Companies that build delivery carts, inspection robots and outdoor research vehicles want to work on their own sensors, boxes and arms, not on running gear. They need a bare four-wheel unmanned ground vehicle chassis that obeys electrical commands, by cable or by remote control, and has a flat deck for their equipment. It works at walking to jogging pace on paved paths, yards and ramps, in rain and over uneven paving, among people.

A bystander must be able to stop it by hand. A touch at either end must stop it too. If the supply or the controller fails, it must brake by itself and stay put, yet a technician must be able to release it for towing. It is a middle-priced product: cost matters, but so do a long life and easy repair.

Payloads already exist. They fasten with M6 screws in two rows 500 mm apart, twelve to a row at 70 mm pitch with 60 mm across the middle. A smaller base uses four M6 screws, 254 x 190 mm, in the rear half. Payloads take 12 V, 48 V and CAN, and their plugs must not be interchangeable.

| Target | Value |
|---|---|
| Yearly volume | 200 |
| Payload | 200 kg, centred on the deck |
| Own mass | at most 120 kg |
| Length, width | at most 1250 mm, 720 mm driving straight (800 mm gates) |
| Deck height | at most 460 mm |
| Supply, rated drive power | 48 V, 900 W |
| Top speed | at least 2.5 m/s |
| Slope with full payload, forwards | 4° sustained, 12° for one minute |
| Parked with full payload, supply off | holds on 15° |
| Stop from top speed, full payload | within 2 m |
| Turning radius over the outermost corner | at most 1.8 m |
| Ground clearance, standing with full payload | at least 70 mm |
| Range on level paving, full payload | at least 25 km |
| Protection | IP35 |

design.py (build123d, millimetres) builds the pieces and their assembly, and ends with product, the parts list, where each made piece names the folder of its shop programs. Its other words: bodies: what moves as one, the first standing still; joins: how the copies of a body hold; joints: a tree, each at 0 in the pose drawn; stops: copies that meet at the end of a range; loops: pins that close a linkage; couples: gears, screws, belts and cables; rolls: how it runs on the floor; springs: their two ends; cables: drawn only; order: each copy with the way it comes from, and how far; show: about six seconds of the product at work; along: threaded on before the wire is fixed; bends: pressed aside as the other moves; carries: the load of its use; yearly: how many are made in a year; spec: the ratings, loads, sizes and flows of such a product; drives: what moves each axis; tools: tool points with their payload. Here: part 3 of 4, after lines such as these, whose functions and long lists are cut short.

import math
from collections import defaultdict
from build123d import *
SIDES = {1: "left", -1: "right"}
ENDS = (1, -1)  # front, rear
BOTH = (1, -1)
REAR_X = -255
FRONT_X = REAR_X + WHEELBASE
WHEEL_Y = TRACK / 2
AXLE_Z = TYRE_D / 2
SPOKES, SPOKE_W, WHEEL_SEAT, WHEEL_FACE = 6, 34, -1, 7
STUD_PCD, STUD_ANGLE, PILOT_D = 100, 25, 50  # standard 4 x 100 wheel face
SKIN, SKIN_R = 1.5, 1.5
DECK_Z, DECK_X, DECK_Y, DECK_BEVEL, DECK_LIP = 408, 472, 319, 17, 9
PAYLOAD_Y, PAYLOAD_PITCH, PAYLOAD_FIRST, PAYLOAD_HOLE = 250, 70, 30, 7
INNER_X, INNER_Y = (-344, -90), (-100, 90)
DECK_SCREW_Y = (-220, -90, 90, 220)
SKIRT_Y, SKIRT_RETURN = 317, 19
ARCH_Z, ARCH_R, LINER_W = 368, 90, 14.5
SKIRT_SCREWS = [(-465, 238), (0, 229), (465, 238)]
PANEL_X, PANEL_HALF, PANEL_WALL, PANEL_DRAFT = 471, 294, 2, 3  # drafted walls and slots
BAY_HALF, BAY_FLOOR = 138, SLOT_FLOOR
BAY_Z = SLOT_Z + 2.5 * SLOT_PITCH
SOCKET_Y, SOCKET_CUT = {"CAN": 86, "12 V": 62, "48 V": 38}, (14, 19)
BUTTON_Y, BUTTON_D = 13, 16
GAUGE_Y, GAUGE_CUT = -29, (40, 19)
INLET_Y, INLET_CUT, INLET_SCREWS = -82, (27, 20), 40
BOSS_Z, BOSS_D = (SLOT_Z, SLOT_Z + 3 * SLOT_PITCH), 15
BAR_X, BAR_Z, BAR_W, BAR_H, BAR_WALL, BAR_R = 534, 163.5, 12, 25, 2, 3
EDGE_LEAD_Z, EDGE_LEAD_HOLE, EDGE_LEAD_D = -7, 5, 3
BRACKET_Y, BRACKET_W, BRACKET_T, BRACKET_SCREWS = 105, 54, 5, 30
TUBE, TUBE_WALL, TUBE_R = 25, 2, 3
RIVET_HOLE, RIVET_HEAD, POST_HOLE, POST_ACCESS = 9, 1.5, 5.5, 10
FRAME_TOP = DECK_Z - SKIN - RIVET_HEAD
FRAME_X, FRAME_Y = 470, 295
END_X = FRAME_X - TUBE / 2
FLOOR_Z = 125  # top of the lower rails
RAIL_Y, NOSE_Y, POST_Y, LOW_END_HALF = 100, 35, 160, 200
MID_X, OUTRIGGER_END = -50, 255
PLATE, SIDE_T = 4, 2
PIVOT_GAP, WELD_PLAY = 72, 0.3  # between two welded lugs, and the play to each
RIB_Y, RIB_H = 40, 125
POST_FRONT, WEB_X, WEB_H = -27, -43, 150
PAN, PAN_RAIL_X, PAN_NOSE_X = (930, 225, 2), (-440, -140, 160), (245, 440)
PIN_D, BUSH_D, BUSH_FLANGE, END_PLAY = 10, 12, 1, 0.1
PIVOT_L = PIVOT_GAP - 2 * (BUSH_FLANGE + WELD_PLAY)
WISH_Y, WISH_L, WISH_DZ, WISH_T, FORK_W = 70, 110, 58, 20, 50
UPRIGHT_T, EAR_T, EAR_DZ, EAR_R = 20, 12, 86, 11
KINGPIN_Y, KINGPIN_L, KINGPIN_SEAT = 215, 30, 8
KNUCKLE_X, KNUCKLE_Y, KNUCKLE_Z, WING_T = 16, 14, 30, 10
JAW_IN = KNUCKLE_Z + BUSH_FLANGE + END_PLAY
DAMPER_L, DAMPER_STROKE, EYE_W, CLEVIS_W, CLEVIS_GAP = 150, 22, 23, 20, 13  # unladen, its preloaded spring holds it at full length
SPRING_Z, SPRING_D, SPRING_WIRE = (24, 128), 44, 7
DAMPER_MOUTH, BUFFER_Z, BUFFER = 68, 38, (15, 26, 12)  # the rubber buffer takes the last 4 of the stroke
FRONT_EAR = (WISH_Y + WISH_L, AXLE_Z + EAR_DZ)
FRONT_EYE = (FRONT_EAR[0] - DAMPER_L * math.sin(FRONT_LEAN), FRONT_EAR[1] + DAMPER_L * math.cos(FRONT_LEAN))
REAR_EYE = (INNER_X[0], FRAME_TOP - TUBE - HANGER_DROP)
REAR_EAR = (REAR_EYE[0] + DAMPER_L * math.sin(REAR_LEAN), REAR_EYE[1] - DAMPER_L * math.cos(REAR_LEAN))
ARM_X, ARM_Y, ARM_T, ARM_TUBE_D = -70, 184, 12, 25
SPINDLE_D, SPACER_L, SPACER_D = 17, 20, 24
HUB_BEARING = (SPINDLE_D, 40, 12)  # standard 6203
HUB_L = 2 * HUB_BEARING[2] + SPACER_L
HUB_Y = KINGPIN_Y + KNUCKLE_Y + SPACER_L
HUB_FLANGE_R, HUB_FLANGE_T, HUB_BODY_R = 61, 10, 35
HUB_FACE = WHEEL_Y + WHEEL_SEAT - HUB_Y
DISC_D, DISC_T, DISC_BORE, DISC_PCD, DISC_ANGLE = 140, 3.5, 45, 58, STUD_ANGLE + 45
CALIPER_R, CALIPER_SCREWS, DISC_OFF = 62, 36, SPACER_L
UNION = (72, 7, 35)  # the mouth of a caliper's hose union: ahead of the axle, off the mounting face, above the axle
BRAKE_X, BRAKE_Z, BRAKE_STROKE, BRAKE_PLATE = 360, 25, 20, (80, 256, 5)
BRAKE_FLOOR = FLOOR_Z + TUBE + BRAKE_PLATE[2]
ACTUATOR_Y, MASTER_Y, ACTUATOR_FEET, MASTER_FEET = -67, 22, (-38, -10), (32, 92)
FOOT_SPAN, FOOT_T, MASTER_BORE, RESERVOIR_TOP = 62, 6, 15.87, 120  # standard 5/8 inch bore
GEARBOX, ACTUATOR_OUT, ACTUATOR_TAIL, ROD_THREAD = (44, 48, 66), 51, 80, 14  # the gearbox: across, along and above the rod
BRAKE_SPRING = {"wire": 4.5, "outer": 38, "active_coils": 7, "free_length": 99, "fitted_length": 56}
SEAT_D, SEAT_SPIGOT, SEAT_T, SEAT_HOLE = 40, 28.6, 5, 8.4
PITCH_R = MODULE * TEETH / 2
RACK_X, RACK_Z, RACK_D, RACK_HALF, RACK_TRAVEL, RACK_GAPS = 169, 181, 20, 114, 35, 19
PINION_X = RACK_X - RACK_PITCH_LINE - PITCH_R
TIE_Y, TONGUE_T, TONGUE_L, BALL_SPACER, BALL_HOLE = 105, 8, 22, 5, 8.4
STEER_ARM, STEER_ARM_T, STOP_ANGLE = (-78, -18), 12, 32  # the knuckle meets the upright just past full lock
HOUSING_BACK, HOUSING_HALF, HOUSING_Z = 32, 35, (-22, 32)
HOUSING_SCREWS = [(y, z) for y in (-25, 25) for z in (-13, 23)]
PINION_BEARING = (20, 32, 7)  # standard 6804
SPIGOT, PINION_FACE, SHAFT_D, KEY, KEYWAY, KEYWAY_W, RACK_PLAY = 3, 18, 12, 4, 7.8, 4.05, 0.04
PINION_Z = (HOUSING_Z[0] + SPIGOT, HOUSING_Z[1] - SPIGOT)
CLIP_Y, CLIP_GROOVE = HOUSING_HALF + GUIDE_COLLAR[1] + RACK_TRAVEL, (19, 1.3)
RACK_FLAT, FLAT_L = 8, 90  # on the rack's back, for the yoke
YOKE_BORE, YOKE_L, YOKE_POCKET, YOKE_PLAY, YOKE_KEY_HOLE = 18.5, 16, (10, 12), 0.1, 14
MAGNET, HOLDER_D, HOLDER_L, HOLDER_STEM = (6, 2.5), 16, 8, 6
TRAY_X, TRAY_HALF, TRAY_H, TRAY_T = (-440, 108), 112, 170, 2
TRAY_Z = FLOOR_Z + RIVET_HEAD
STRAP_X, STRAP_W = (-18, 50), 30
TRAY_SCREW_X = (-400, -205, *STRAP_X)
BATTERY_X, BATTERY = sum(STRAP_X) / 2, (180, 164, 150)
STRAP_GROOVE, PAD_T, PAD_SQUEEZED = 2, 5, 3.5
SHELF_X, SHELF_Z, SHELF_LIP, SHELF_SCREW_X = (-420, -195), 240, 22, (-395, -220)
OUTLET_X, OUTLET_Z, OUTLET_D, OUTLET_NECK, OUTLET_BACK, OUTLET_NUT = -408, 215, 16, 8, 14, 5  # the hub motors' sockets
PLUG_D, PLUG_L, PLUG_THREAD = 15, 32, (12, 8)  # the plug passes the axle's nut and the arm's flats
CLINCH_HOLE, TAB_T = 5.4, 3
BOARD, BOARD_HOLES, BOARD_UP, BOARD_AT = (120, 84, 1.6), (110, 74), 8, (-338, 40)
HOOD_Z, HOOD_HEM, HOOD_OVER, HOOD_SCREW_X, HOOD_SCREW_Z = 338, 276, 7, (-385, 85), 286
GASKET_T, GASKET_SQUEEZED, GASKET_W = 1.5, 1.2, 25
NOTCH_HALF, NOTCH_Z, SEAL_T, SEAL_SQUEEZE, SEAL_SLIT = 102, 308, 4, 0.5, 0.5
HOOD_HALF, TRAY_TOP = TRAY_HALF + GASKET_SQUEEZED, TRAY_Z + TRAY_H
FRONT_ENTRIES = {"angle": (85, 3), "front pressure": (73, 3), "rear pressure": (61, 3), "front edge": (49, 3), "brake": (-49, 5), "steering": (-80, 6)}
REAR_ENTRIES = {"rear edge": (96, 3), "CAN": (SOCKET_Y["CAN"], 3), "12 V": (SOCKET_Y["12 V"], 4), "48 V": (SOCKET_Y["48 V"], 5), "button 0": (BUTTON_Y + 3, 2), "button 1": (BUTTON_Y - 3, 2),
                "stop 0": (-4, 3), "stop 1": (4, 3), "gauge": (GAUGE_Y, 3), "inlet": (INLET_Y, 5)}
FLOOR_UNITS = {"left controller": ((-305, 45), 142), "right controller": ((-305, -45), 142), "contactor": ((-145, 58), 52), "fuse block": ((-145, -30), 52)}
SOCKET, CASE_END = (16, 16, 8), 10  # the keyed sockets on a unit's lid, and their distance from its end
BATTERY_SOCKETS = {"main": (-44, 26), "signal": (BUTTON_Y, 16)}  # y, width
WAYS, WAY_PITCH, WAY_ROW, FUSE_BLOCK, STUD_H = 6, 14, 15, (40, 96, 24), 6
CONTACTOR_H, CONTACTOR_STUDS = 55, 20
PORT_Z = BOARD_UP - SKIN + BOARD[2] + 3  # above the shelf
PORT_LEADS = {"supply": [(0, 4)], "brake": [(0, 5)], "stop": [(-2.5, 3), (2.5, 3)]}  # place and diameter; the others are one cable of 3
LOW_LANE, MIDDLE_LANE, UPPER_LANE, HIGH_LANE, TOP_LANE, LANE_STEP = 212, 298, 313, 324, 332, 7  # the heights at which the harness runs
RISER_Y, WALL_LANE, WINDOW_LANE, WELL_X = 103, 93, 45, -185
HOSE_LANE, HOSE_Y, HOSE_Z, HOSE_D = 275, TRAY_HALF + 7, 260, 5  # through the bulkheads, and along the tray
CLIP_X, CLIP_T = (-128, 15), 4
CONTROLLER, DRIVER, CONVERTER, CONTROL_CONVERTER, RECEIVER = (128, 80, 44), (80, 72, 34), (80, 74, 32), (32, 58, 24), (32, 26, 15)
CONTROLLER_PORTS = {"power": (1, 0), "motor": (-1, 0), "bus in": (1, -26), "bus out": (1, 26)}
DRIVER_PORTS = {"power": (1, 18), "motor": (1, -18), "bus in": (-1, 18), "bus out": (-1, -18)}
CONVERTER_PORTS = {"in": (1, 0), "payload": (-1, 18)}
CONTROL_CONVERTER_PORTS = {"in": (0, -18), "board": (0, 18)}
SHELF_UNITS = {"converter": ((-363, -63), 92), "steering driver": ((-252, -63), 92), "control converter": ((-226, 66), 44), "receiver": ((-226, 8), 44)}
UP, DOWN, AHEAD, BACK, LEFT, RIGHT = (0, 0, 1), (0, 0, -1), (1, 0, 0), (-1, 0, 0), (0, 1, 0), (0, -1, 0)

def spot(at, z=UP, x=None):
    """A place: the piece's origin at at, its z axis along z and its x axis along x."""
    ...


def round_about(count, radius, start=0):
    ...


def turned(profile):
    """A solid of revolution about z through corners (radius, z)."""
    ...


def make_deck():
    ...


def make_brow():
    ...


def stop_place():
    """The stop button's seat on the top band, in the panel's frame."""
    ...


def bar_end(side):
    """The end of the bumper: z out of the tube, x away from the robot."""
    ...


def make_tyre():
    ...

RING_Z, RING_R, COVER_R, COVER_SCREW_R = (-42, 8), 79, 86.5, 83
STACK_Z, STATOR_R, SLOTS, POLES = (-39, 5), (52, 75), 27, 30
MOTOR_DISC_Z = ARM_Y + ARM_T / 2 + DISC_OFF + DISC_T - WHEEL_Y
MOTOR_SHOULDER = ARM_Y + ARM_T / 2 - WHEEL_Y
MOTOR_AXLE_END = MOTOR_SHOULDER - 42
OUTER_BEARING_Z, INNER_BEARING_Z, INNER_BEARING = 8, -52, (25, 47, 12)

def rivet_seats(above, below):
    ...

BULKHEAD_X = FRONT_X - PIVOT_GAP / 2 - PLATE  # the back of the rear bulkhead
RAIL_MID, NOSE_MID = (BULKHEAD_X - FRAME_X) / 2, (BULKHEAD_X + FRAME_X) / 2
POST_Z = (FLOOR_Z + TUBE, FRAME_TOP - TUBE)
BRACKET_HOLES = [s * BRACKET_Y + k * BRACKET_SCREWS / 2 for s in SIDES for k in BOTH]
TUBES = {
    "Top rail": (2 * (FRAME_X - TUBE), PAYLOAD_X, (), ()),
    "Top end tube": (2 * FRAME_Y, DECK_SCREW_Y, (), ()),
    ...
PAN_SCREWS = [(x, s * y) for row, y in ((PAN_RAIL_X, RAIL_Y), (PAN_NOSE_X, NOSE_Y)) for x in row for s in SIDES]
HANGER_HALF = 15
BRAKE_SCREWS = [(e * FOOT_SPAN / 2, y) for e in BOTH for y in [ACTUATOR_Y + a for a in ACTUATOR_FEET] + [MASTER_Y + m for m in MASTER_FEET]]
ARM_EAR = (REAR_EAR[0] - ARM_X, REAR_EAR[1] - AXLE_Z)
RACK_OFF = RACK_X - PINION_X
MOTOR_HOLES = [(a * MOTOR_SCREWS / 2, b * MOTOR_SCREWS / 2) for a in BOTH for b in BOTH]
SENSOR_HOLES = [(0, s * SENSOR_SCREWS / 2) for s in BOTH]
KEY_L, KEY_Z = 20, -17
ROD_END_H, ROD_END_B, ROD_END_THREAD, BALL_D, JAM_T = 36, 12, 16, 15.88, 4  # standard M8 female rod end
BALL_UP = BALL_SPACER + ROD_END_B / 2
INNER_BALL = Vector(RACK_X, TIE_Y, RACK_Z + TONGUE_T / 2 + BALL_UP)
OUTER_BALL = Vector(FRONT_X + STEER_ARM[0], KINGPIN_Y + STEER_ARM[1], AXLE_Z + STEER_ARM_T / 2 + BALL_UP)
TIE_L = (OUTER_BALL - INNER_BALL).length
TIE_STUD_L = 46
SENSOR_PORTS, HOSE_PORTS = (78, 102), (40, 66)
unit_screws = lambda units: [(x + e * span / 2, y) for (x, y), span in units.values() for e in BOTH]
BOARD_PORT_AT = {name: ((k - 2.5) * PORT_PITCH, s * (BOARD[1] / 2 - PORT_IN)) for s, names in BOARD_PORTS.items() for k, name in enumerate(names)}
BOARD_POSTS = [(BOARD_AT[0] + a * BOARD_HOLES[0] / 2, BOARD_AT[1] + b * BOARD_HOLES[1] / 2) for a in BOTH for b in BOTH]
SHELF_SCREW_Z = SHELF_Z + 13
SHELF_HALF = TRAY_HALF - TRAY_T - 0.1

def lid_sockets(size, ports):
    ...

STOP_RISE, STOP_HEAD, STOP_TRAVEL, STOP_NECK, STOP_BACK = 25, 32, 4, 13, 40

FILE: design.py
def make_clinch_nut():
    return turned([(2, 2), (3.95, 2), (3.95, 0), (CLINCH_HOLE / 2, 0), (CLINCH_HOLE / 2, -0.9), (2, -0.9)])


# ---------------------------------------------------------------- Building it: each copy's place and body, the joins, the joints and the order

# Every screw and stud in a tapped hole or rivet nut is set with threadlocker; no join is listed for it

places, bodies = defaultdict(list), defaultdict(list, chassis=[])
joins, joints, loops, stops, springs, bends, drives, wheels, order = ([] for _ in range(9))
boots = {}


def fit(piece, place, body="chassis"):
    """Adds a copy, and gives its name."""
    places[piece].append(place if isinstance(place, Location) else Location(place))
    bodies[body].append(name := f"{piece}-{len(places[piece])}")
    return name


def put(steps, way, travel, *copies):
    """A step of assembly: the copies come from that way."""
    steps.append({"put": list(copies), "from": [round(v, 5) for v in way], "travel": travel} if steps else {"put": list(copies)})
    return copies[0]


def bring(steps, path, *copies):
    """A step of assembly in several straight moves, told from the copies' place outward."""
    steps.append({"put": list(copies), "path": [[round(v, 3) for v in move] for move in path]})


def aside(steps, name, own, way, travel):
    """What was built on the bench in own steps goes on as one."""
    steps.append({"group": name, "steps": own})
    put(steps, way, travel, "@" + name)


def fix(steps, way, travel, how, copy, *to):
    put(steps, way, travel, copy)
    joins.extend([copy, other, how] for other in to)
    return copy


def hinge(name, on, moves, at, axis, swing=None, **more):
    joints.append({"name": name, "type": "hinge", "on": on, "moves": moves, "at": list(at), "axis": list(axis), **({"range": swing} if swing else {}), **more})


def slide(name, on, moves, at, axis, travel, **more):
    joints.append({"name": name, "type": "slide", "on": on, "moves": moves, "at": list(at), "axis": list(axis), "range": travel, **more})


def swing_for(length_at, length):
    """The angle in degrees, within 40 of 0, at which a link's end is that far from its anchor."""
    low, high = -40, 40
    rising = length_at(1) > length_at(-1)
    for _ in range(40):
        mid = (low + high) / 2
        low, high = (mid, high) if (length_at(mid) < length) == rising else (low, mid)
    return round(low, 2)


def pivot_bolt(steps, middle, way, length, body="chassis", room=15, kind="screw"):
    """A shoulder screw whose head lies toward way, and its lock nut."""
    middle, way = Vector(middle), Vector(way)
    put(steps, way, length + room, fit(f"Shoulder {kind} {length}", spot(middle - way * length / 2, way), body))
    put(steps, -way, 15, fit("Lock nut M8", spot(middle - way * length / 2, -way), body))


def bushes(steps, piece, housing, middle, axis, length, body):
    for e in BOTH:
        way = Vector(axis) * e
        fix(steps, way, 20, "press", fit(piece, spot(Vector(middle) + way * length / 2, way), body), housing)


def bearing(steps, name, place, way, inner, outer):
    rings = fit(f"{name} inner ring", place, inner), fit(f"{name} outer ring", place, outer)
    put(steps, way, 20, *rings)
    return rings


def build_frame():
    """MIG welded in a jig, powder coated, then given its rivet nuts."""
    steps, low, top, tubes = [], FLOOR_Z - TUBE / 2, FRAME_TOP - TUBE / 2, []

    def tube(piece, at, along, way, *to, face=UP):
        tubes.append((piece, place := spot(at, face, along), fix(steps, way, 40, "weld", fit(piece, place), *to)))
        return tubes[-1][2]

    cross = tube("Middle cross tube", (MID_X, 0, low), LEFT, UP)
    rails = {s: tube("Lower rail", (RAIL_MID, s * RAIL_Y, low), AHEAD, UP, cross) for s in SIDES}
    riggers = {s: tube("Outrigger", (MID_X, s * (OUTRIGGER_END + RAIL_Y + TUBE / 2) / 2, low), LEFT, UP, rails[s]) for s in SIDES}
    box = []  # welded and reamed in line on the bench, while its pivot holes lie open at both ends
    bulkheads = [put(box, UP, 0, fit("Bulkhead", spot((BULKHEAD_X + PLATE / 2, 0, 0), AHEAD)))]
    ribs = [fix(box, AHEAD, 20, "weld", fit("Bulkhead rib", spot((FRONT_X, s * RIB_Y, FLOOR_Z + RIB_H / 2), RIGHT)), bulkheads[0]) for s in SIDES]
    bulkheads.append(fix(box, AHEAD, 20, "weld", fit("Bulkhead", spot((FRONT_X + (PIVOT_GAP + PLATE) / 2, 0, 0), AHEAD)), *ribs))
    aside(steps, "bulkhead box", box, UP, 40)
    joins.extend([bulkheads[0], rail, "weld"] for rail in rails.values())
    noses = [tube("Nose rail", (NOSE_MID, s * NOSE_Y, low), AHEAD, DOWN, *bulkheads, rib) for s, rib in zip(SIDES, ribs)]
    blocks = [tube("Brake bearer", (BRAKE_X, s * NOSE_Y, FLOOR_Z + TUBE / 2), AHEAD, UP, nose) for s, nose in zip(SIDES, noses)]
    fix(steps, UP, 40, "weld", fit("Brake plate", (BRAKE_X, 0, FLOOR_Z + TUBE)), *blocks)
    pivots = []
    for s, side in SIDES.items():
        fork = []  # likewise welded and reamed first
        web = put(fork, UP, 0, fit("Post web", spot((WEB_X, s * ARM_Y, FLOOR_Z + WEB_H / 2), AHEAD)))
        pair = [fix(fork, (0, k, 0), 20, "weld", fit("Pivot post", spot((0, s * ARM_Y + k * (PIVOT_GAP + PLATE) / 2, 0), RIGHT)), web) for k in BOTH]
        aside(steps, f"{side} pivot fork", fork, UP, 40)
        joins.extend([piece, riggers[s], "weld"] for piece in (web, *pair))
        pivots += pair
    ends = []
    for e, under in zip(ENDS, (noses, rails.values())):
        foot = tube("Lower end tube", (e * END_X, 0, FLOOR_Z + TUBE / 2), LEFT, UP, *under)
        posts = [tube("End post", (e * END_X, s * POST_Y, sum(POST_Z) / 2), UP, UP, foot, face=(-e, 0, 0)) for s in SIDES]
        ends.append(tube("Top end tube", (e * END_X, 0, top), LEFT, UP, *posts))
    tops = {s: tube("Top rail", (0, s * PAYLOAD_Y, top), AHEAD, UP, *ends, *bulkheads) for s in SIDES}
    bearers = [tube("Deck bearer", (x, 0, top), LEFT, UP, *tops.values(), *under) for x, under in zip(INNER_X, ([], pivots))]
    for s in SIDES:
        out = (0, s, 0)
        fix(steps, DOWN, 40, "weld", fit("Damper hanger", (REAR_EYE[0], s * ARM_Y, FRAME_TOP - TUBE)), bearers[0])
        stub = tube("Side stub", (MID_X, s * (FRAME_Y + PAYLOAD_Y + TUBE / 2) / 2, top), LEFT, UP, tops[s])
        sill = fix(steps, UP, 40, "weld", fit("Sill", spot((0, s * FRAME_Y, FLOOR_Z + SIDE_T / 2), (0, 0, -s))), riggers[s])
        plate = fix(steps, out, 40, "weld", fit("Side plate", spot((0, s * (FRAME_Y + SIDE_T / 2), 0), RIGHT)), *ends, stub, sill)
        for x, z in SKIRT_SCREWS:
            fix(steps, out, 30, "weld", fit("Skirt standoff", spot((x, s * (SKIRT_Y - SKIN), z), out)), plate)
    for piece, place, name in tubes:
        for above, below in ((TUBES[piece][1], ()), ((), TUBES[piece][2])):
            nuts = [fit("Rivet nut", place * seat) for seat in rivet_seats(above, below)]
            joins.extend([n, name, "crimp"] for n in nuts)
            if nuts:
                put(steps, UP if above else DOWN, 300 if piece == "Lower rail" else 20, *nuts)
    for piece, place, name in tubes:
        for s in SIDES:
            if piece == "Lower end tube" or piece == "Outrigger" and s * place.position.Y > 0:
                fix(steps, (0, s, 0), 15, "press", fit("Tube plug", spot(place.position + Vector(0, s * TUBES[piece][0] / 2, 0), (0, s, 0))), name)
    order.extend([{"group": "frame", "steps": steps}, {"put": ["@frame"]}])


def build_steering_gear():
    steps, origin, (low, high) = [], Vector(PINION_X, 0, RACK_Z), HOUSING_Z
    at = lambda z, x=0, y=0: origin + Vector(x, y, z)
    housing = put(steps, UP, 0, fit("Steering housing", at(0)))
    guides = {s: fix(steps, (0, s, 0), 20, "press", fit("Rack guide", spot((RACK_X, s * HOUSING_HALF, RACK_Z), (0, s, 0))), housing) for s in SIDES}
    rack = put(steps, LEFT, 170, fit("Rack", spot((RACK_X, 0, RACK_Z), LEFT), "rack"))
    pinion = put(steps, UP, 55, fit("Pinion", at(0), "pinion"))
    for z, way in ((PINION_Z[0], DOWN), (PINION_Z[1] - PINION_BEARING[2], UP)):
        joins.extend([ring, seat, "press"] for ring, seat in zip(bearing(steps, "Pinion bearing", at(z), way, "pinion", "chassis"), (pinion, housing)))
    behind = lambda depth: spot(at(0, RACK_OFF + RACK_FLAT + depth), AHEAD)
    put(steps, AHEAD, 35, fit("Rack yoke", behind(0)))
    put(steps, AHEAD, 30, fit("Yoke spring", behind(YOKE_L - YOKE_POCKET[1])))
    put(steps, AHEAD, 18, fit("Yoke plug", behind(YOKE_L + YOKE_PLAY)))  # run in until the yoke binds, then eased by its play
    motor = []
    case, shaft = fit("Steering motor", at(high)), fit("Steering motor shaft", at(high), "pinion")
    put(motor, UP, 0, case, shaft)
    fix(motor, AHEAD, 10, "press", fit("Shaft key", spot(at(high + KEY_Z, SHAFT_D / 2 - 2.5), AHEAD, UP), "pinion"), shaft)
    aside(steps, "steering motor", motor, UP, 35)
    put(steps, UP, 20, *[fit("Screw M5x16", at(high + 6, x, y)) for x, y in MOTOR_HOLES])
    holder = fix(steps, DOWN, 15, "glue", fit("Magnet holder", at(PINION_Z[0]), "pinion"), pinion)
    fix(steps, DOWN, 10, "glue", fit("Sensor magnet", at(PINION_Z[0] - HOLDER_L), "pinion"), holder)
    put(steps, DOWN, 10, fit("Angle sensor", at(low)))
    put(steps, DOWN, 15, *[fit("Button screw M4x12", spot(at(low - TAB_T, x, y), DOWN)) for x, y in SENSOR_HOLES])
    for s in SIDES:
        out = (0, s, 0)
        clip = fix(steps, out, 50, "snap", fit("Rack circlip", spot((RACK_X, s * CLIP_Y, RACK_Z), out), "rack"), rack)
        stops.append({"joint": "rack", "at": -s * RACK_TRAVEL, "between": [clip, guides[s]]})
        boots[s] = fix(steps, out, 85, "press", fit("Rack boot", spot((RACK_X, s * HOUSING_HALF, RACK_Z), out)), guides[s])
    aside(order, "steering gear", steps, UP, 280)
    put(order, AHEAD, 20, *[fit("Screw M6x16", spot((BULKHEAD_X + PLATE, y, RACK_Z + z), AHEAD)) for y, z in HOUSING_SCREWS])
    turn = round(math.degrees(RACK_TRAVEL / PITCH_R), 2)
    hinge("steering", "chassis", "pinion", origin, UP, [-turn, turn])
    slide("rack", "chassis", "rack", (RACK_X, 0, RACK_Z), LEFT, [-RACK_TRAVEL, RACK_TRAVEL])
    drives.append({"joint": "steering", "by": [case, shaft], "rated": 20, "peak": 30, "speed": 360, "brake": True})  # the brake holds the wheels' angle once the contactor opens


def build_damper(steps, name, lower, upper, pin, carrier):
    """A coil-over damper between the chassis and a wheel's carrier; gives its rod, body and spring."""
    axis = (upper - lower).normalized()
    place = spot(lower, axis, pin)
    body, rod = fit("Damper body", place, f"{name} damper"), fit("Damper rod", place, f"{name} damper rod")
    spring = fit("Damper spring", place * Location((0, 0, SPRING_Z[0])), f"{name} damper")
    buffer = fit("Damper buffer", place * Location((0, 0, BUFFER_Z)), f"{name} damper rod")
    put(steps, axis, 190, body, rod, spring, buffer)
    bends.append([buffer, body])
    hinge(f"{name} damper eye", "chassis", f"{name} damper", upper, pin, [-10, 10])
    slide(f"{name} damper stroke", f"{name} damper", f"{name} damper rod", lower, axis, [0, DAMPER_STROKE])
    loops.append({"between": [f"{name} damper rod", carrier], "at": list(lower), "axis": list(pin)})
    springs.append({"copy": spring, "from": [f"{name} damper rod", list(lower + axis * SPRING_Z[0])], "to": [f"{name} damper", list(lower + axis * SPRING_Z[1])]})
    return rod, body, spring


def wheel_travel(name, length_at, between):
    """The arm's range, from the damper's full length to its bump stop."""
    ends = [0, swing_for(length_at, DAMPER_L - DAMPER_STROKE)]
    stops.extend({"joint": f"{name} suspension", "at": end, "between": list(between)} for end in ends)
    return ends

def fit_disc(steps, face, body):
    """The brake disc on the inboard side of a hub whose spigot ends at face."""
    inboard = -Plane(face).z_dir
    put(steps, inboard, 70, fit("Brake disc", face, body))
    put(steps, inboard, 15, *[fit("Button screw M6x12", face * Location((x, y, 0), (180, 0, 0)), body) for x, y in round_about(4, DISC_PCD / 2, DISC_ANGLE)])


def fit_valve(wheel, piece, angle, z, radius, nose, body):
    foot = wheel * Rot(0, 0, angle) * spot((radius, 0, z), BACK, nose)
    return [fit(f"{piece} valve", foot, body), fit(f"{piece} valve cap", foot * spot((17, 0, 19), AHEAD), body)]


def build_front_corner(s):
    name, out = f"front {SIDES[s]}", Vector(0, s, 0)
    lower, upper, carrier, knuckle, wheel, tie = (f"{name} {part}" for part in ("lower wishbone", "upper wishbone", "upright", "knuckle", "wheel", "tie rod"))
    at = lambda y, z=AXLE_Z, x=FRONT_X: Vector(x, s * y, z)
    outer_y = WISH_Y + WISH_L

    for body, dz in ((lower, -WISH_DZ), (upper, WISH_DZ)):
        steps = []
        arm = put(steps, UP, 0, fit("Wishbone", spot(at(WISH_Y, AXLE_Z + dz), UP, (s, 0, 0)), body))
        bushes(steps, "Long bush", arm, at(WISH_Y, AXLE_Z + dz), AHEAD, PIVOT_L, body)
        aside(order, body, steps, out, 70)
        pivot_bolt(order, at(WISH_Y, AXLE_Z + dz), AHEAD if dz < 0 else BACK, PIVOT_GAP + 2 * PLATE)

    steps, stub = [], []
    upright = put(steps, UP, 0, fit("Upright", spot(at(KINGPIN_Y), (s, 0, 0), out), carrier))
    for k in BOTH:
        bushes(steps, "Short bush", upright, at(outer_y, AXLE_Z + k * WISH_DZ), AHEAD, UPRIGHT_T, carrier)
        fix(steps, (0, 0, -k), 20, "press", fit("Long bush", spot(at(KINGPIN_Y, AXLE_Z + k * JAW_IN), (0, 0, -k)), carrier), upright)
    fix(steps, AHEAD, 20, "press", fit("Ear bush", spot(at(*FRONT_EAR, FRONT_X - EAR_T / 2), AHEAD), carrier), upright)
    block = put(stub, UP, 0, fit("Knuckle", spot(at(KINGPIN_Y), (0, 0, s)), knuckle))
    fix(stub, -out, 115, "press", fit("Spindle", spot(at(KINGPIN_Y - KNUCKLE_Y), out), knuckle), block)
    aside(steps, knuckle, stub, out, 45)
    for k in BOTH:
        put(steps, (0, 0, k), 40, fit(f"Shoulder screw {KINGPIN_L}", spot(at(KINGPIN_Y, AXLE_Z + k * (KNUCKLE_Z - KINGPIN_SEAT)), (0, 0, k)), knuckle))
    aside(order, carrier, steps, out, 60)
    for body, dz in ((lower, -WISH_DZ), (upper, WISH_DZ)):
        pivot_bolt(order, at(outer_y, AXLE_Z + dz), BACK, FORK_W, body)

    ear, eye = at(*FRONT_EAR), at(*FRONT_EYE)
    rod, can, spring = build_damper(order, name, ear, eye, AHEAD, carrier)
    put(order, UP, 30, *[fit("Damper spacer", spot(eye + Vector(e * (EYE_W / 2 + END_PLAY), 0, 0), (e, 0, 0))) for e in BOTH])
    pivot_bolt(order, eye, BACK, PIVOT_GAP + 2 * PLATE, kind="bolt")
    pivot_bolt(order, ear, BACK, CLEVIS_W, f"{name} damper rod")

    steps, joint = [], defaultdict(list)
    inner, outer = (Vector(p.X, s * p.Y, p.Z) for p in (INNER_BALL, OUTER_BALL))
    along, middle = (outer - inner).normalized(), (inner + outer) / 2
    put(steps, UP, 0, fit("Tie rod stud", spot(middle + along * TIE_STUD_L / 2, along), tie))
    for ball, way, body in ((inner, -along, "rack"), (outer, along, knuckle)):
        put(steps, way, 20, fit("Jam nut", spot(ball - way * ROD_END_H, -way), tie))
        joint[body] += [fit("Rod end", spot(ball, way, Vector(UP).cross(way)), tie), fit("Rod end ball", spot(ball, LEFT), body)]
        put(steps, way, 20, *joint[body])
    ball_seats = ((inner, TONGUE_T, "rack"), (outer, STEER_ARM_T, knuckle))
    for ball, _, body in ball_seats:
        joint[body].append(put(order, UP, 15, fit("Ball spacer", ball - Vector(0, 0, BALL_UP), body)))
    aside(order, tie, steps, UP, 15)
    for ball, under, body in ball_seats:
        joint[body].append(put(order, UP, 45, fit("Screw M8x40", ball + Vector(0, 0, ROD_END_B / 2), body)))
        joint[body].append(put(order, DOWN, 17, fit("Lock nut M8", spot(ball - Vector(0, 0, BALL_UP + under), DOWN), body)))
    bends.extend([boots[s], piece] for piece in joint["rack"])

    steps, hub_at = [], lambda z: spot(at(HUB_Y + z), out)
    hub = put(steps, UP, 0, fit("Front hub", hub_at(0), wheel))
    joins.append([bearing(steps, "Hub bearing", hub_at(0), -out, knuckle, wheel)[1], hub, "press"])
    put(steps, out, 40, fit("Bearing spacer", hub_at(HUB_BEARING[2]), knuckle))
    joins.append([bearing(steps, "Hub bearing", hub_at(HUB_L - HUB_BEARING[2]), out, knuckle, wheel)[1], hub, "press"])
    studs = round_about(4, STUD_PCD / 2, STUD_ANGLE)
    put(steps, out, 12, *[fit("Wheel stud", hub_at(HUB_FACE - HUB_FLANGE_T) * Location((x, y, 0), (180, 0, 0)), wheel) for x, y in studs])
    fit_disc(steps, hub_at(0), wheel)
    put(order, out, 85, fit("Bearing spacer", hub_at(-SPACER_L), knuckle))
    aside(order, f"{name} hub", steps, out, 75)
    put(order, out, 22, fit("Washer M12", hub_at(HUB_L), knuckle))
    put(order, out, 20, fit("Lock nut M12", hub_at(HUB_L + 2.5), knuckle))
    put(order, AHEAD, 45, fit(f"{SIDES[s].capitalize()} brake caliper", hub_at(-DISC_OFF), knuckle))
    put(order, -out, 22, *[fit("Screw M6x20", spot(at(KINGPIN_Y + KNUCKLE_Y - WING_T, AXLE_Z + k * CALIPER_SCREWS / 2, FRONT_X + CALIPER_R), -out), knuckle) for k in BOTH])
    plane = spot(at(WHEEL_Y), out)
    tyre = fit("Front tyre", plane, wheel)
    put(order, out, 90, fit("Alloy wheel", plane, wheel), tyre, fit("Wheel cap", plane * Location((0, 0, WHEEL_FACE)), wheel), *fit_valve(plane, "Front", 180, 4, 89.9, UP, wheel))
    put(order, out, 20, *[fit("Wheel nut", plane * Location((x, y, WHEEL_FACE)), wheel) for x, y in studs])

    def damper_length(a):
        return math.dist((WISH_Y + WISH_L * math.cos(math.radians(a)), FRONT_EAR[1] + WISH_L * math.sin(math.radians(a))), FRONT_EYE)

    def lock(shift):
        arm = lambda a: Vector(FRONT_X, KINGPIN_Y, OUTER_BALL.Z) + Vector(*STEER_ARM).rotate(Axis.Z, a)
        return swing_for(lambda a: (arm(a) - INNER_BALL - Vector(0, shift, 0)).length, TIE_L)

    travel = wheel_travel(name, damper_length, (rod, can))
    hinge(f"{name} suspension", "chassis", lower, at(WISH_Y, AXLE_Z - WISH_DZ), (s, 0, 0), travel, holds_by=[spring, rod])
    hinge(f"{name} upper pivot", "chassis", upper, at(WISH_Y, AXLE_Z + WISH_DZ), (s, 0, 0), travel)
    hinge(f"{name} upright pivot", lower, carrier, at(outer_y, AXLE_Z - WISH_DZ), (-s, 0, 0), travel)
    loops.append({"between": [upper, carrier], "at": list(at(outer_y, AXLE_Z + WISH_DZ)), "axis": list(AHEAD)})
    hinge(f"{name} kingpin", carrier, knuckle, at(KINGPIN_Y), UP, sorted(s * lock(k * RACK_TRAVEL) for k in BOTH))
    joints.append({"name": f"{name} tie rod joint", "type": "ball", "on": "rack", "moves": tie, "at": list(inner), "axis": list(UP), "range": {"tilt": [-17, 17], "lean": [-17, 17], "turn": [-25, 25]}})
    loops.append({"between": [tie, knuckle], "type": "ball", "at": list(outer), "axis": list(UP)})
    hinge(f"{name} axle", knuckle, wheel, at(WHEEL_Y), LEFT)
    wheels.append([f"{name} axle", tyre])


def build_rear_corner(s):
    name, out = f"rear {SIDES[s]}", Vector(0, s, 0)
    arm, wheel = f"{name} arm", f"{name} wheel"
    at = lambda x, y, z=AXLE_Z: Vector(x, s * y, z)
    plane = spot(at(REAR_X, WHEEL_Y), out)
    along = lambda z: plane * Location((0, 0, z))

    weldment, steps = [], []
    plate = put(weldment, UP, 0, fit("Trailing arm", spot(at(ARM_X, ARM_Y), RIGHT), arm))
    tube = fix(weldment, -out, 45, "weld", fit("Arm pivot tube", spot(at(ARM_X, ARM_Y - PIVOT_L / 2), out), arm), plate)
    bushes(weldment, "Long bush", tube, at(ARM_X, ARM_Y), LEFT, PIVOT_L, arm)
    ear, eye = (at(p[0], ARM_Y, p[1]) for p in (REAR_EAR, REAR_EYE))
    fix(weldment, LEFT, 20, "press", fit("Ear bush", spot(ear - Vector(0, EAR_T / 2, 0), LEFT), arm), plate)
    rod, can, spring = build_damper(weldment, name, ear, eye, LEFT, arm)
    pivot_bolt(weldment, ear, -out, CLEVIS_W, f"{name} damper rod")

    stator, magnets, tyre = fit("Stator core", plane, arm), fit("Magnet ring", plane, wheel), fit("Rear tyre", plane, wheel)
    motor = [fit(piece, plane, arm) for piece in ("Motor axle", "Stator carrier", "Stator winding")] + [fit("Hall board", along(STACK_Z[1] + 5), arm)]
    motor += [fit(piece, plane, wheel) for piece in ("Motor rim", "Motor outer cover", "Motor inner cover")] + [fit("Axle seal", along(INNER_BEARING_Z - 9), wheel)]
    for piece, z in (("Motor outer bearing", OUTER_BEARING_Z), ("Motor inner bearing", INNER_BEARING_Z)):
        motor += [fit(f"{piece} inner ring", along(z), arm), fit(f"{piece} outer ring", along(z), wheel)]
    for x, y in round_about(6, COVER_SCREW_R, 5):
        motor += [fit("Motor cover screw", plane * Location((x, y, z), (turn, 0, 0)), wheel) for z, turn in ((RING_Z[1] + 3, 0), (RING_Z[0] - 3, 180))]
    put(steps, UP, 0, stator, magnets, tyre, *motor, *fit_valve(plane, "Rear", 95, 23.3, 99.4, RIGHT, wheel))
    fit_disc(steps, along(MOTOR_DISC_Z - DISC_T), wheel)
    bring(steps, [(24, 0, 0), -out * 60], fit(f"{SIDES[s].capitalize()} brake caliper", along(MOTOR_SHOULDER), arm))
    aside(steps, arm, weldment, -out, 50)
    put(steps, -out, 35, fit("Washer M20", spot(at(REAR_X, ARM_Y - ARM_T / 2), -out), arm))
    put(steps, -out, 30, fit("Lock nut M20", spot(at(REAR_X, ARM_Y - ARM_T / 2 - 3), -out), arm))
    put(steps, -out, 22, *[fit("Screw M6x20", spot(at(REAR_X + CALIPER_R, ARM_Y - ARM_T / 2, AXLE_Z + k * CALIPER_SCREWS / 2), -out), arm) for k in BOTH])
    order.append({"group": name, "steps": steps})
    bring(order, [(0, 0, -25), (-14.5, 0, 0), (0, 0, -360)], "@" + name)
    pivot_bolt(order, at(ARM_X, ARM_Y), out, PIVOT_GAP + 2 * PLATE)
    pivot_bolt(order, eye, out, 2 * HANGER_HALF, kind="bolt")
    put(order, out, 12, fit("Motor plug", spot(at(OUTLET_X, TRAY_HALF + OUTLET_NECK, OUTLET_Z), out)))

    damper_length = lambda a: (Vector(ARM_X, AXLE_Z) + Vector(*ARM_EAR).rotate(Axis.Z, -a) - Vector(*REAR_EYE)).length
    hinge(f"{name} suspension", "chassis", arm, at(ARM_X, ARM_Y), LEFT, wheel_travel(name, damper_length, (rod, can)), holds_by=[spring, rod])
    hinge(f"{name} axle", arm, wheel, at(REAR_X, WHEEL_Y), LEFT)
    wheels.append([f"{name} axle", tyre])
    drives.append({"joint": f"{name} axle", "by": [stator, magnets], "rated": 28, "peak": 90, "speed": 912, "brake": True})  # its brake is the spring-applied disc


def build_brake_unit():
    """The spring applies the brakes and the actuator holds them off, through a clutch that lets go when its current stops."""
    steps, moving, fitted = [], "brake rod", BRAKE_SPRING["fitted_length"]
    at = lambda y, z=0: Vector(BRAKE_X, y, BRAKE_FLOOR + BRAKE_Z + z)
    along = lambda y, way=LEFT: spot(at(ACTUATOR_Y + y), way)
    put(steps, UP, 0, fit("Master cylinder", at(MASTER_Y)), fit("Master piston", at(MASTER_Y), moving))
    put(steps, UP, 12, *[fit("Brake pressure sensor", at(MASTER_Y + y, 16)) for y in SENSOR_PORTS])
    put(steps, RIGHT, 35, fit("Jam nut", along(fitted + SEAT_T), moving))  # it clamps the seat, and locks the push rod where its free play is set
    put(steps, RIGHT, 30, fit("Spring seat", along(fitted), moving))
    spring = put(steps, RIGHT, 25, fit("Brake spring", along(0)))
    actuator = [fit("Brake actuator", at(ACTUATOR_Y)), fit("Brake actuator rod", at(ACTUATOR_Y), moving)]
    put(steps, RIGHT, 85, *actuator)
    put(steps, RIGHT, 15, fit("Lock nut M8", along(-GEARBOX[1] - BRAKE_STROKE - 1, RIGHT), moving))
    aside(order, "brake unit", steps, UP, 290)
    put(order, UP, 15, *[fit("Screw M5x12", (BRAKE_X + x, y, BRAKE_FLOOR + FOOT_T)) for x, y in BRAKE_SCREWS])
    slide("brake", "chassis", moving, at(0), LEFT, [0, BRAKE_STROKE])
    springs.append({"copy": spring, "from": ["chassis", list(at(ACTUATOR_Y))], "to": [moving, list(at(ACTUATOR_Y + fitted))]})
    drives.append({"joint": "brake", "by": actuator, "rated": 750, "peak": 900, "speed": 25})


def clinch_nuts(steps, sheet, seats):
    for way in {way for _, way in seats}:
        nuts = [fit("Clinch nut", spot(at, way)) for at, facing in seats if facing == way]
        put(steps, way, 8, *nuts)
        joins.extend([n, sheet, "press"] for n in nuts)


def screw_down(steps, units, floor):
    pieces = {"left controller": "Motor controller", "right controller": "Motor controller", "converter": "DC converter", "receiver": "Radio receiver"}
    put(steps, UP, 60, *[fit(pieces.get(name, name.capitalize()), (x, y, floor)) for name, ((x, y), _) in units.items()])
    put(steps, UP, 12, *[fit("Button screw M4x8", (x, y, floor + TAB_T)) for x, y in unit_screws(units)])


def build_electrics():
    steps, floor, inside = [], TRAY_Z + TRAY_T, TRAY_HALF - TRAY_T
    tray = put(steps, UP, 0, fit("Tray", (0, 0, TRAY_Z)))
    past = lambda e, by: spot((TRAY_X[e > 0] + e * by, 0, 0), AHEAD)
    walls = [fix(steps, (e, 0, 0), 20, "weld", fit("End wall", past(e, TRAY_T / 2)), tray) for e in ENDS]
    clinch_nuts(steps, tray, [((x, y, TRAY_Z), DOWN) for x, y in unit_screws(FLOOR_UNITS)])
    for s in SIDES:
        clinch_nuts(steps, tray, [((x, s * inside, HOOD_SCREW_Z), (0, -s, 0)) for x in HOOD_SCREW_X])
    for e, wall, piece in zip(ENDS, walls, ("Front entry seal", "Rear entry seal")):
        fix(steps, (e, 0, 0), 10, "glue", fit(piece, past(e, TRAY_T + SEAL_T / 2)), wall)
    for s in SIDES:
        fix(steps, (0, s, 0), 10, "glue", fit("Hood gasket", spot((0, s * (TRAY_HALF + GASKET_T / 2), 0), RIGHT)), tray)
    screw_down(steps, FLOOR_UNITS, floor)
    order.append({"group": "tray", "steps": steps})
    bring(order, [(0, 0, 35), (-600, 0, 0)], "@tray")
    put(order, UP, 22, *[fit("Button screw M6x20", (x, s * RAIL_Y, floor)) for x in TRAY_SCREW_X[:2] for s in SIDES])
    for s in SIDES:
        outlet = spot((OUTLET_X, s * TRAY_HALF, OUTLET_Z), (0, s, 0))
        put(order, (0, -s, 0), 22, fit("Motor socket", outlet))
        put(order, (0, s, 0), 20, fit("Motor socket nut", outlet))

    steps, level = [], SHELF_Z + SKIN
    shelf = put(steps, UP, 0, fit("Shelf", (0, 0, SHELF_Z)))
    clinch_nuts(steps, shelf, [((x, y, SHELF_Z), DOWN) for x, y in unit_screws(SHELF_UNITS)])
    for s in SIDES:
        clinch_nuts(steps, shelf, [((x, s * (SHELF_HALF - SKIN), SHELF_SCREW_Z), (0, -s, 0)) for x in SHELF_SCREW_X])
    posts = [fit("Board standoff", (x, y, SHELF_Z)) for x, y in BOARD_POSTS]
    put(steps, DOWN, 12, *posts)
    joins.extend([post, shelf, "press"] for post in posts)
    put(steps, UP, 20, fit("Control board", (*BOARD_AT, SHELF_Z + BOARD_UP)))
    put(steps, UP, 10, *[fit("Button screw M3x6", (x, y, SHELF_Z + BOARD_UP + BOARD[2])) for x, y in BOARD_POSTS])
    screw_down(steps, SHELF_UNITS, level)
    order.append({"group": "shelf", "steps": steps})
    bring(order, [((sum(INNER_X) - sum(SHELF_X)) / 2, 0, 0), (0, 0, 180)], "@shelf")  # it comes down between the deck bearers
    for s in SIDES:
        put(order, (0, s, 0), 12, *[fit("Button screw M4x8", spot((x, s * TRAY_HALF, SHELF_SCREW_Z), (0, s, 0))) for x in SHELF_SCREW_X])

    put(order, UP, 290, fit("Battery", (BATTERY_X, 0, floor)))
    for k, x in enumerate(STRAP_X, 1):
        steps = []
        strap = put(steps, UP, 0, fit("Battery strap", spot((x, 0, floor), UP, LEFT)))
        fix(steps, DOWN, 20, "glue", fit("Battery pad", (x, 0, floor + BATTERY[2] - STRAP_GROOVE + PAD_SQUEEZED)), strap)
        aside(order, f"strap {k}", steps, UP, 290)
    put(order, UP, 22, *[fit("Button screw M6x20", (x, s * RAIL_Y, floor + SKIN)) for x in STRAP_X for s in SIDES])
    for s in SIDES:
        across = lambda x, y: spot((x, s * y, 0), (s, 0, 0), (0, s, 0))
        for x in CLIP_X:
            fix(order, UP, 35, "glue", fit("Cable clip", across(x, WALL_LANE)), tray)
            fix(order, (0, s, 0), 10, "glue", fit("Hose clip", spot((x, s * TRAY_HALF, HOSE_Z), (0, s, 0))), tray)
        for k, e in enumerate(ENDS[::-1], 1):
            fix(order, (e, 0, 0), 10, "glue", fit("Cable clip", across(FRONT_X + e * (PIVOT_GAP / 2 + PLATE + CLIP_T / 2), WINDOW_LANE)), f"Bulkhead-{k}")
    bring(order, [(0, 0, 25), (-600, 0, 0)], fit("Hood", spot((0, 0, HOOD_Z + SKIN), DOWN)))
    for s in SIDES:
        put(order, (0, s, 0), 12, *[fit("Button screw M4x8", spot((x, s * (HOOD_HALF + SKIN), HOOD_SCREW_Z), (0, s, 0))) for x in HOOD_SCREW_X])


def fit_rear_fittings(steps, panel, frame):
    face = lambda y, z=0: frame * spot((BAY_FLOOR + z, -y, BAY_Z), AHEAD)
    for rail, y in SOCKET_Y.items():
        fix(steps, BACK, 55, "snap", fit(f"Payload socket {rail}", face(y)), panel)
    fix(steps, BACK, 55, "snap", fit("Charge gauge", face(GAUGE_Y)), panel)
    put(steps, BACK, 60, fit("Power button", face(BUTTON_Y)), fit("Charge inlet", face(INLET_Y)))
    put(steps, AHEAD, 30, fit("Power button nut", face(BUTTON_Y, -PANEL_WALL - 3)))
    holes = [INLET_Y + s * INLET_SCREWS / 2 for s in BOTH]
    put(steps, BACK, 15, *[fit("Button screw M3x10", face(y, TAB_T)) for y in holes])
    put(steps, AHEAD, 10, *[fit("Lock nut M3", face(y, -PANEL_WALL) * Rot(180, 0, 0)) for y in holes])
    seat = frame * stop_place()
    axis = Plane(seat).z_dir
    put(steps, axis, 20, fit("Stop button", seat), fit("Stop button head", seat, "stop button"))
    bring(steps, [-axis * 11.5, (50, 0, 0)], fit("Stop button nut", seat * Location((0, 0, -PANEL_WALL))))
    bring(steps, [-axis * 2, (50, 0, 0)], fit("Stop button contacts", seat * Location((0, 0, -STOP_NECK))))
    slide("stop button", "chassis", "stop button", seat.position, -axis, [0, STOP_TRAVEL])


def build_end(e):
    name, out, turn = "front" if e > 0 else "rear", (e, 0, 0), Rot(0, 0, 90 - 90 * e)
    steps, line = [], turn * Location((BAR_X, 0, BAR_Z))
    bar = put(steps, UP, 0, fit("Bumper bar", line))
    seat = FLOOR_Z + TUBE + RIVET_HEAD
    for s in SIDES:
        fix(steps, (-e, 0, 0), 20, "weld", fit("Bumper bracket", turn * Location((END_X, s * BRACKET_Y, seat))), bar)
    fix(steps, (-e, 0, 0), 20, "press", fit("Lead sleeve", line * spot((-BAR_W / 2, 0, EDGE_LEAD_Z), BACK)), bar)
    fix(steps, out, 30, "glue", fit("Safety edge", line), bar)
    for s in SIDES:
        end = line * bar_end(s).location
        fix(steps, Plane(end).z_dir, 25, "glue", fit("Bumper cap", end), bar)
    aside(order, f"{name} bumper", steps, out, 90)
    bring(order, [(0, 0, 45), (e * 120, 0, 0)], *[fit("Screw M6x20", (e * END_X, y, seat + BRACKET_T)) for y in BRACKET_HOLES])

    steps, frame = [], turn * Location((PANEL_X, 0, 0))
    panel = put(steps, UP, 0, fit(f"{name.capitalize()} panel", frame))
    bosses = [(s * POST_Y, z) for s in SIDES for z in BOSS_Z]
    for y, z in bosses:
        fix(steps, (-e, 0, 0), 30, "glue", fit("Panel boss", spot((e * FRAME_X, y, z), (-e, 0, 0))), panel)
    if e < 0:
        fit_rear_fittings(steps, panel, frame)
    order.append({"group": f"{name} panel", "steps": steps})
    bring(order, [(0, 0, 18), (e * 100, 0, 0)], f"@{name} panel")  # its chin drops in behind the bumper
    put(order, (-e, 0, 0), 42, *[fit("Screw M5x16", spot((e * (FRAME_X - TUBE_WALL), y, z), (-e, 0, 0))) for y, z in bosses])


def build_shell():
    under = FLOOR_Z - TUBE - RIVET_HEAD - PAN[2]
    put(order, DOWN, 30, fit("Belly pan", (0, 0, under)))
    put(order, DOWN, 24, *[fit("Button screw M6x20", spot((x, y, under), DOWN)) for x, y in PAN_SCREWS])
    for s, side in SIDES.items():
        steps, out = [], (0, s, 0)
        skirt = put(steps, UP, 0, fit(f"{side.capitalize()} skirt", spot((0, s * SKIRT_Y, 0), out, (-s, 0, 0))))
        for piece in (f"{side.capitalize()} rear liner", f"{side.capitalize()} front liner"):
            fix(steps, (0, -s, 0), 25, "weld", fit(piece, spot((0, s * (SKIRT_Y - SKIN - LINER_W / 2) + LINER_W / 2, 0), RIGHT)), skirt)
        aside(order, f"{side} skirt", steps, out, 30)
        put(order, out, 12, *[fit("Flat screw M6x10", spot((x, s * SKIRT_Y, z), out)) for x, z in SKIRT_SCREWS])
    steps = []
    deck = put(steps, UP, 0, fit("Deck", (0, 0, DECK_Z)))
    for e in ENDS:
        fix(steps, DOWN, 15, "weld", fit("Brow", spot((e * (DECK_X - SKIN), 0, DECK_Z - DECK_BEVEL - SKIN), UP, (e, 0, 0))), deck)
    aside(order, "deck", steps, UP, 30)
    put(order, UP, 24, *[fit("Flat screw M6x20", (e * END_X, y, DECK_Z)) for e in ENDS for y in DECK_SCREW_Y])


build_frame()
build_steering_gear()
for side in SIDES:
    build_front_corner(side)
build_brake_unit()
build_electrics()
for side in SIDES:
    build_rear_corner(side)
for end in ENDS:
    build_end(end)
build_shell()


def copies(piece, shape):
    return [place * shape for place in places[piece]]


# ---------------------------------------------------------------- Harness and brake hoses


def lead(d, finish, *corners, to="chassis", moving=0, on="chassis", bend=5):
    """A cable along straight runs with round bends of so many diameters; its last corners, so many as moving, lie on the body to."""
    points, through = [Vector(c) for c in corners], []
    ways = [(b - a).normalized() for a, b in zip(points, points[1:])]
    rooms = [(b - a).length / (1 if k in (0, len(ways) - 1) else 2) - 0.1 for k, (a, b) in enumerate(zip(points, points[1:]))]
    for k, point in enumerate(points):
        marks = [(point, ways[0] if k == 0 else ways[-1])]
        if 0 < k < len(ways):
            run = min(bend * d * math.tan(math.radians(ways[k - 1].get_angle(ways[k])) / 2), rooms[k - 1], rooms[k])
            marks = [(point - ways[k - 1] * run, ways[k - 1]), (point + ways[k] * run, ways[k])]
        for at, way in marks:
            if not through or (at - Vector(through[-1][1])).length > 1:
                through.append([to if k >= len(points) - moving else on, [round(v, 2) for v in at], [round(v, 3) for v in way]])
    return {"d": d, "finish": finish, "through": through}


def at_height(point, z):
    return (point[0], point[1], z)


def bridge(d, finish, start, z, end, *between):
    """A cable that rises from a socket, crosses at the height z and drops into another."""
    return lead(d, finish, start, *[at_height(p, z) for p in (start, *between, end)], end)


def sockets_of(units, name, size, ports, floor):
    x, y = units[name][0]
    return {port: (x + a, y + b, floor + c + SOCKET[2]) for port, (a, b, c) in lid_sockets(size, ports).items()}


RED, SHEATH, SIGNAL, BUS = "red rubber", "black rubber", "grey rubber", "#5b3a8c rubber"
TRAY_FLOOR, SHELF_LEVEL = TRAY_Z + TRAY_T, SHELF_Z + SKIN


def port_leads(name):
    return PORT_LEADS.get(name, [(0, 3)])


def board_port(name, core=0):
    """A plug on the control board, and the point beside the board where its cable turns up."""
    x, y = BOARD_PORT_AT[name]
    plug = (BOARD_AT[0] + x + port_leads(name)[core][0], BOARD_AT[1] + y, SHELF_LEVEL + PORT_Z)
    return plug, (plug[0], BOARD_AT[1] + math.copysign(RISER_Y - BOARD_AT[1], y), plug[2])


def from_board(finish, name, z, *corners, core=0):
    plug, turn = board_port(name, core)
    return lead(port_leads(name)[core][1], finish, plug, turn, at_height(turn, z), *corners, bend=3.2)


def rear_entry(name, x):
    return (x, REAR_ENTRIES[name][0], BAY_Z)


def front_entry(name, z, beyond):
    """From the lane along the tray's wall, at the height z, out through the front seal as far as x = beyond."""
    y = FRONT_ENTRIES[name][0]
    return [(TRAY_X[1] - 68, math.copysign(WALL_LANE, y), z), (TRAY_X[1] - 20, y, BAY_Z), (beyond, y, BAY_Z)]


def power_cables():
    (x, y), (relay_x, relay_y) = FLOOR_UNITS["fuse block"][0], FLOOR_UNITS["contactor"][0]
    front, rear = ([(x + e * WAY_ROW, y + (k - (WAYS - 1) / 2) * WAY_PITCH, TRAY_FLOOR + FUSE_BLOCK[2] + STUD_H) for k in range(WAYS)] for e in BOTH)
    studs = [(relay_x + e * CONTACTOR_STUDS / 2, relay_y, TRAY_FLOOR + CONTACTOR_H + STUD_H) for e in BOTH]
    pack = lambda name, dy=0: (BATTERY_X + CASE_END + 5 - BATTERY[0] / 2, BATTERY_SOCKETS[name][0] + dy, TRAY_FLOOR + BATTERY[2] + SOCKET[2])
    bay = lambda name, depth=20: rear_entry(name, depth - PANEL_X - BAY_FLOOR)
    driver, converter = sockets_of(SHELF_UNITS, "steering driver", DRIVER, DRIVER_PORTS, SHELF_LEVEL), sockets_of(SHELF_UNITS, "converter", CONVERTER, CONVERTER_PORTS, SHELF_LEVEL)
    control = sockets_of(SHELF_UNITS, "control converter", CONTROL_CONVERTER, CONTROL_CONVERTER_PORTS, SHELF_LEVEL)
    controller = {s: sockets_of(FLOOR_UNITS, f"{side} controller", CONTROLLER, CONTROLLER_PORTS, TRAY_FLOOR) for s, side in SIDES.items()}
    inside_x, under, over = TRAY_X[0] + 15, MIDDLE_LANE - LANE_STEP, MIDDLE_LANE + LANE_STEP
    found = [
        bridge(8, RED, pack("main", -WAY_PITCH / 2), HIGH_LANE, front[1]),
        bridge(8, SHEATH, pack("main", WAY_PITCH / 2), HIGH_LANE, front[2]),
        bridge(8, RED, front[5], LOW_LANE + 8, studs[0]),
        bridge(8, RED, studs[1], LOW_LANE + 8, rear[5]),
        bridge(7, SHEATH, rear[4], LOW_LANE, controller[1]["power"]),
        bridge(7, SHEATH, rear[3], LOW_LANE, controller[-1]["power"]),
        bridge(6, SHEATH, rear[2], MIDDLE_LANE + 10, driver["power"]),
        bridge(6, SHEATH, rear[1], HIGH_LANE, converter["in"]),
        bridge(4, SHEATH, front[4], MIDDLE_LANE, control["in"]),
        lead(5, SHEATH, rear[0], at_height(rear[0], TOP_LANE), (-370, SOCKET_Y["48 V"], TOP_LANE), rear_entry("48 V", inside_x + 15), bay("48 V")),
        lead(4, SHEATH, converter["payload"], at_height(converter["payload"], MIDDLE_LANE), (-400, SOCKET_Y["12 V"], MIDDLE_LANE), rear_entry("12 V", inside_x), bay("12 V")),
        from_board(SHEATH, "supply", under, at_height(control["board"], under), control["board"]),
        lead(6, SHEATH, driver["motor"], at_height(driver["motor"], UPPER_LANE), (-165, -WALL_LANE, UPPER_LANE), *front_entry("steering", UPPER_LANE, PINION_X), (PINION_X, -36, BAY_Z), bend=3.5),
        lead(5, SHEATH, bay("inlet"), rear_entry("inlet", -330), (-280, INLET_Y, HIGH_LANE), (WELL_X, INLET_Y, HIGH_LANE), at_height(front[0], HIGH_LANE), front[0]),
        *[lead(2, SIGNAL, bay(f"button {k}", 26), at_height(pack("signal", dy), BAY_Z), pack("signal", dy)) for k, dy in enumerate((3, -3))],
        lead(3, SIGNAL, bay("gauge", 16), rear_entry("gauge", -240), at_height(front[3], BAY_Z), front[3]),
        from_board(SIGNAL, "coil", over, (WELL_X, board_port("coil")[1][1], over), (WELL_X, relay_y, over), (WELL_X, relay_y, 145), (relay_x - 20, relay_y, 145)),
        from_board(BUS, "drives", MIDDLE_LANE, at_height(driver["bus in"], MIDDLE_LANE), driver["bus in"]),
        lead(3, BUS, driver["bus out"], at_height(driver["bus out"], MIDDLE_LANE), (WELL_X, -68, MIDDLE_LANE), (WELL_X, -68, 200), at_height(controller[-1]["bus in"], 200), controller[-1]["bus in"]),
        bridge(3, BUS, controller[-1]["bus out"], 198, controller[1]["bus in"]),
        from_board(BUS, "payload", BAY_Z, rear_entry("CAN", inside_x + 15), bay("CAN")),
    ]
    for s, side in SIDES.items():
        arm, start, plug_end = f"rear {side} arm", controller[s]["motor"], TRAY_HALF + OUTLET_NECK + PLUG_L
        plane = spot((REAR_X, s * WHEEL_Y, AXLE_Z), (0, s, 0))
        inside = lambda radius, angle, z: (plane * Location((*round_about(1, radius, angle)[0], z))).position
        drip, loop, end_turns = s * (plug_end + 28), s * (WHEEL_Y + MOTOR_AXLE_END - 26), STACK_Z[0] - 3
        found += [
            lead(8, SHEATH, start, at_height(start, OUTLET_Z), (OUTLET_X, start[1], OUTLET_Z), (OUTLET_X, s * (TRAY_HALF - OUTLET_BACK), OUTLET_Z), bend=3.1),
            lead(8, SHEATH, (OUTLET_X, s * plug_end, OUTLET_Z), (OUTLET_X, drip, OUTLET_Z), (OUTLET_X, drip, AXLE_Z - 15), (REAR_X - 85, loop + 2 * s, AXLE_Z - 15),
                 (REAR_X, loop, AXLE_Z), inside(0, 0, -14), to=arm, moving=2, bend=3.1),
            lead(3, RED, inside(4, 90, -15), inside(30, 90, -15), inside(38, 90, end_turns), inside(57, 90, end_turns), on=arm),
            lead(2, SIGNAL, inside(4, 90, -12), inside(22, 90, -12), inside(34, 62, -12), inside(34, 62, STACK_Z[1] + 5.8), inside(58.5, 80, STACK_Z[1] + 5.8), on=arm),
        ]
    return found

def signal_cables():
    receiver = sockets_of(SHELF_UNITS, "receiver", RECEIVER, {"out": (0, 0)}, SHELF_LEVEL)["out"]
    stop = Rot(0, 0, 180) * Location((PANEL_X, 0, 0)) * stop_place()
    behind = lambda depth, core: (stop * Location((-REAR_ENTRIES[f"stop {core}"][0], 0, -depth))).position
    edge, line, up_x = BAR_X + BAR_W / 2, BAR_Z + EDGE_LEAD_Z, FRAME_X - TUBE - 13
    brake_z, under, over = BRAKE_FLOOR + BRAKE_Z, MIDDLE_LANE - LANE_STEP, MIDDLE_LANE + LANE_STEP
    join_lane = lambda name, z: (board_port(name)[0][0] + 35, WALL_LANE, z)
    forward = lambda name, s, z: [*front_entry(name, z, TRAY_X[1] + 16), (BULKHEAD_X - 35, s * WINDOW_LANE, z), (BRAKE_X - 50, s * WINDOW_LANE, z)]
    sensor, gearbox = (PINION_X, 17, RACK_Z + HOUSING_Z[0] - 9), (BRAKE_X, ACTUATOR_Y - GEARBOX[1] / 2, brake_z + GEARBOX[2])
    drop = front_entry("angle", UPPER_LANE, TRAY_X[1] + 22)
    found = [
        from_board(SIGNAL, "receiver", under, at_height(receiver, under), receiver),
        *[from_board(SIGNAL, "stop", BAY_Z + 5 * (k - 1), rear_entry(f"stop {k}", TRAY_X[0] + 20), rear_entry(f"stop {k}", -END_X - 4), behind(STOP_BACK + 10, k), behind(STOP_BACK, k), core=k) for k in range(2)],
        from_board(SIGNAL, "rear edge", MIDDLE_LANE, rear_entry("rear edge", TRAY_X[0] + 15), rear_entry("rear edge", -END_X), at_height(rear_entry("rear edge", -END_X), HOSE_LANE),
                   (-END_X, 0, LOW_LANE), (-END_X, 0, line), (-edge, 0, line)),
        from_board(SIGNAL, "front edge", under, join_lane("front edge", under), *forward("front edge", 1, under), (up_x, 0, under), (up_x, 0, line), (edge, 0, line)),
        from_board(SIGNAL, "angle", UPPER_LANE, join_lane("angle", UPPER_LANE), *drop, at_height(drop[-1], sensor[2]), (PINION_X, 50, sensor[2]), sensor),
        from_board(SHEATH, "brake", MIDDLE_LANE, (board_port("brake")[0][0], -WALL_LANE, MIDDLE_LANE), *forward("brake", -1, MIDDLE_LANE), at_height(gearbox, MIDDLE_LANE), gearbox),
    ]
    for name, y, z in zip(("rear pressure", "front pressure"), SENSOR_PORTS, (MIDDLE_LANE, over)):
        found.append(from_board(SIGNAL, name, z, join_lane(name, z), *forward(name, 1, z), (BRAKE_X, MASTER_Y + y, z), (BRAKE_X, MASTER_Y + y, brake_z + 56)))
    return found


def brake_hoses():
    """Braided PTFE hoses, which hardly swell."""
    found, port_z = [], BRAKE_FLOOR + BRAKE_Z + 2
    for (s, side), y in zip(SIDES.items(), HOSE_PORTS[::-1]):
        ahead, behind = ((BRAKE_X + e * 24, MASTER_Y + y, port_z) for e in ENDS)
        union = (FRONT_X + UNION[0], s * (HUB_Y - DISC_OFF + UNION[1]), AXLE_Z + UNION[2])
        found.append(lead(HOSE_D, SHEATH, ahead, (ahead[0] + 22, *ahead[1:]), (ahead[0] + 22, ahead[1], 250), (BRAKE_X + 28, s * 150, 255), (union[0] + 8, s * 185, HOSE_LANE),
                          at_height(union, HOSE_Z), union, to=f"front {side} knuckle", moving=2))
        union = (REAR_X + UNION[0], s * (WHEEL_Y + MOTOR_SHOULDER + UNION[1]), AXLE_Z + UNION[2])
        found.append(lead(HOSE_D, SHEATH, behind, (behind[0] - 20, *behind[1:]), (behind[0] - 20, behind[1] - 10, 225), (behind[0] - 20, s * WINDOW_LANE, HOSE_LANE), (BULKHEAD_X - 25, s * WINDOW_LANE, HOSE_LANE),
                          (TRAY_X[1] + 28, s * HOSE_Y, HOSE_Z), (CLIP_X[0] - 25, s * HOSE_Y, HOSE_Z), (union[0], s * 145, HOSE_LANE), at_height(union, HOSE_LANE - 5), union, to=f"rear {side} arm", moving=2))
    return found


# Rails
#   48 V: battery (20 Ah, 100 A with its protection board, switched by the power button) -> 16 mm2 leads -> fuse block (100 A); all loads at their peak take 82 A
#     switched 48 V: contactor (100 A) -> two-core leads to both motor controllers (25 A each) and the steering driver (10 A)
#     unswitched 48 V, a fuse each: control converter (2 A), payload converter (5 A), 48 V payload socket (15 A), gauge (1 A)
#     charging: inlet -> blocking diode and 10 A fuse in the fuse block -> battery, so that the inlet's pins are dead
#   12 V for the vehicle: control converter (6 A) -> control board (fuse 5 A): brake actuator 3 A, its clutch 0.4 A, contactor coil 0.5 A, logic 0.2 A
#   12 V for the payload: its own converter, which limits its current (15 A) -> 12 V payload socket
#   5 V (0.4 A): a switching regulator on the control board; 3.3 V (0.1 A): a linear one behind it
# Drivers and inputs
#   hub motors: their controller (60 A in the phases), by three phases and five Hall wires to the socket in the tray's wall, then the motor's own lead through the hollow axle
#   steering motor: steering driver, with phases, Hall wires and holding brake in one cable; its angle sensor: board, "angle"
#   brake actuator: motor on the board's H-bridge, and clutch, in one cable, "brake"; the pressure sensors: board, "front pressure" and "rear pressure"
#   contactor coil, "coil", and the brake's clutch: side by side behind the stop button's closed contact, "stop", and a switch that a watchdog holds on.
#     The button, a stalled controller, a broken lead or a lost supply cuts the drives and lets the spring apply the brakes
#   safety edges: board, "front edge" and "rear edge"; remote control: board, "receiver"
#   CAN: board, "drives" -> steering driver -> right controller -> left controller, which ends the bus; a second bus: board, "payload" -> CAN socket
#     Both are screened leads, with the screen grounded at the board, where a TVS array guards each plug
cables = power_cables() + signal_cables() + brake_hoses()


if __name__ == "__main__":
    tyre = make_tyre()
    assembly = Compound(children=[
        *copies("Deck", make_deck()),  # Deck
        *copies("Brow", make_brow()),  # Brow
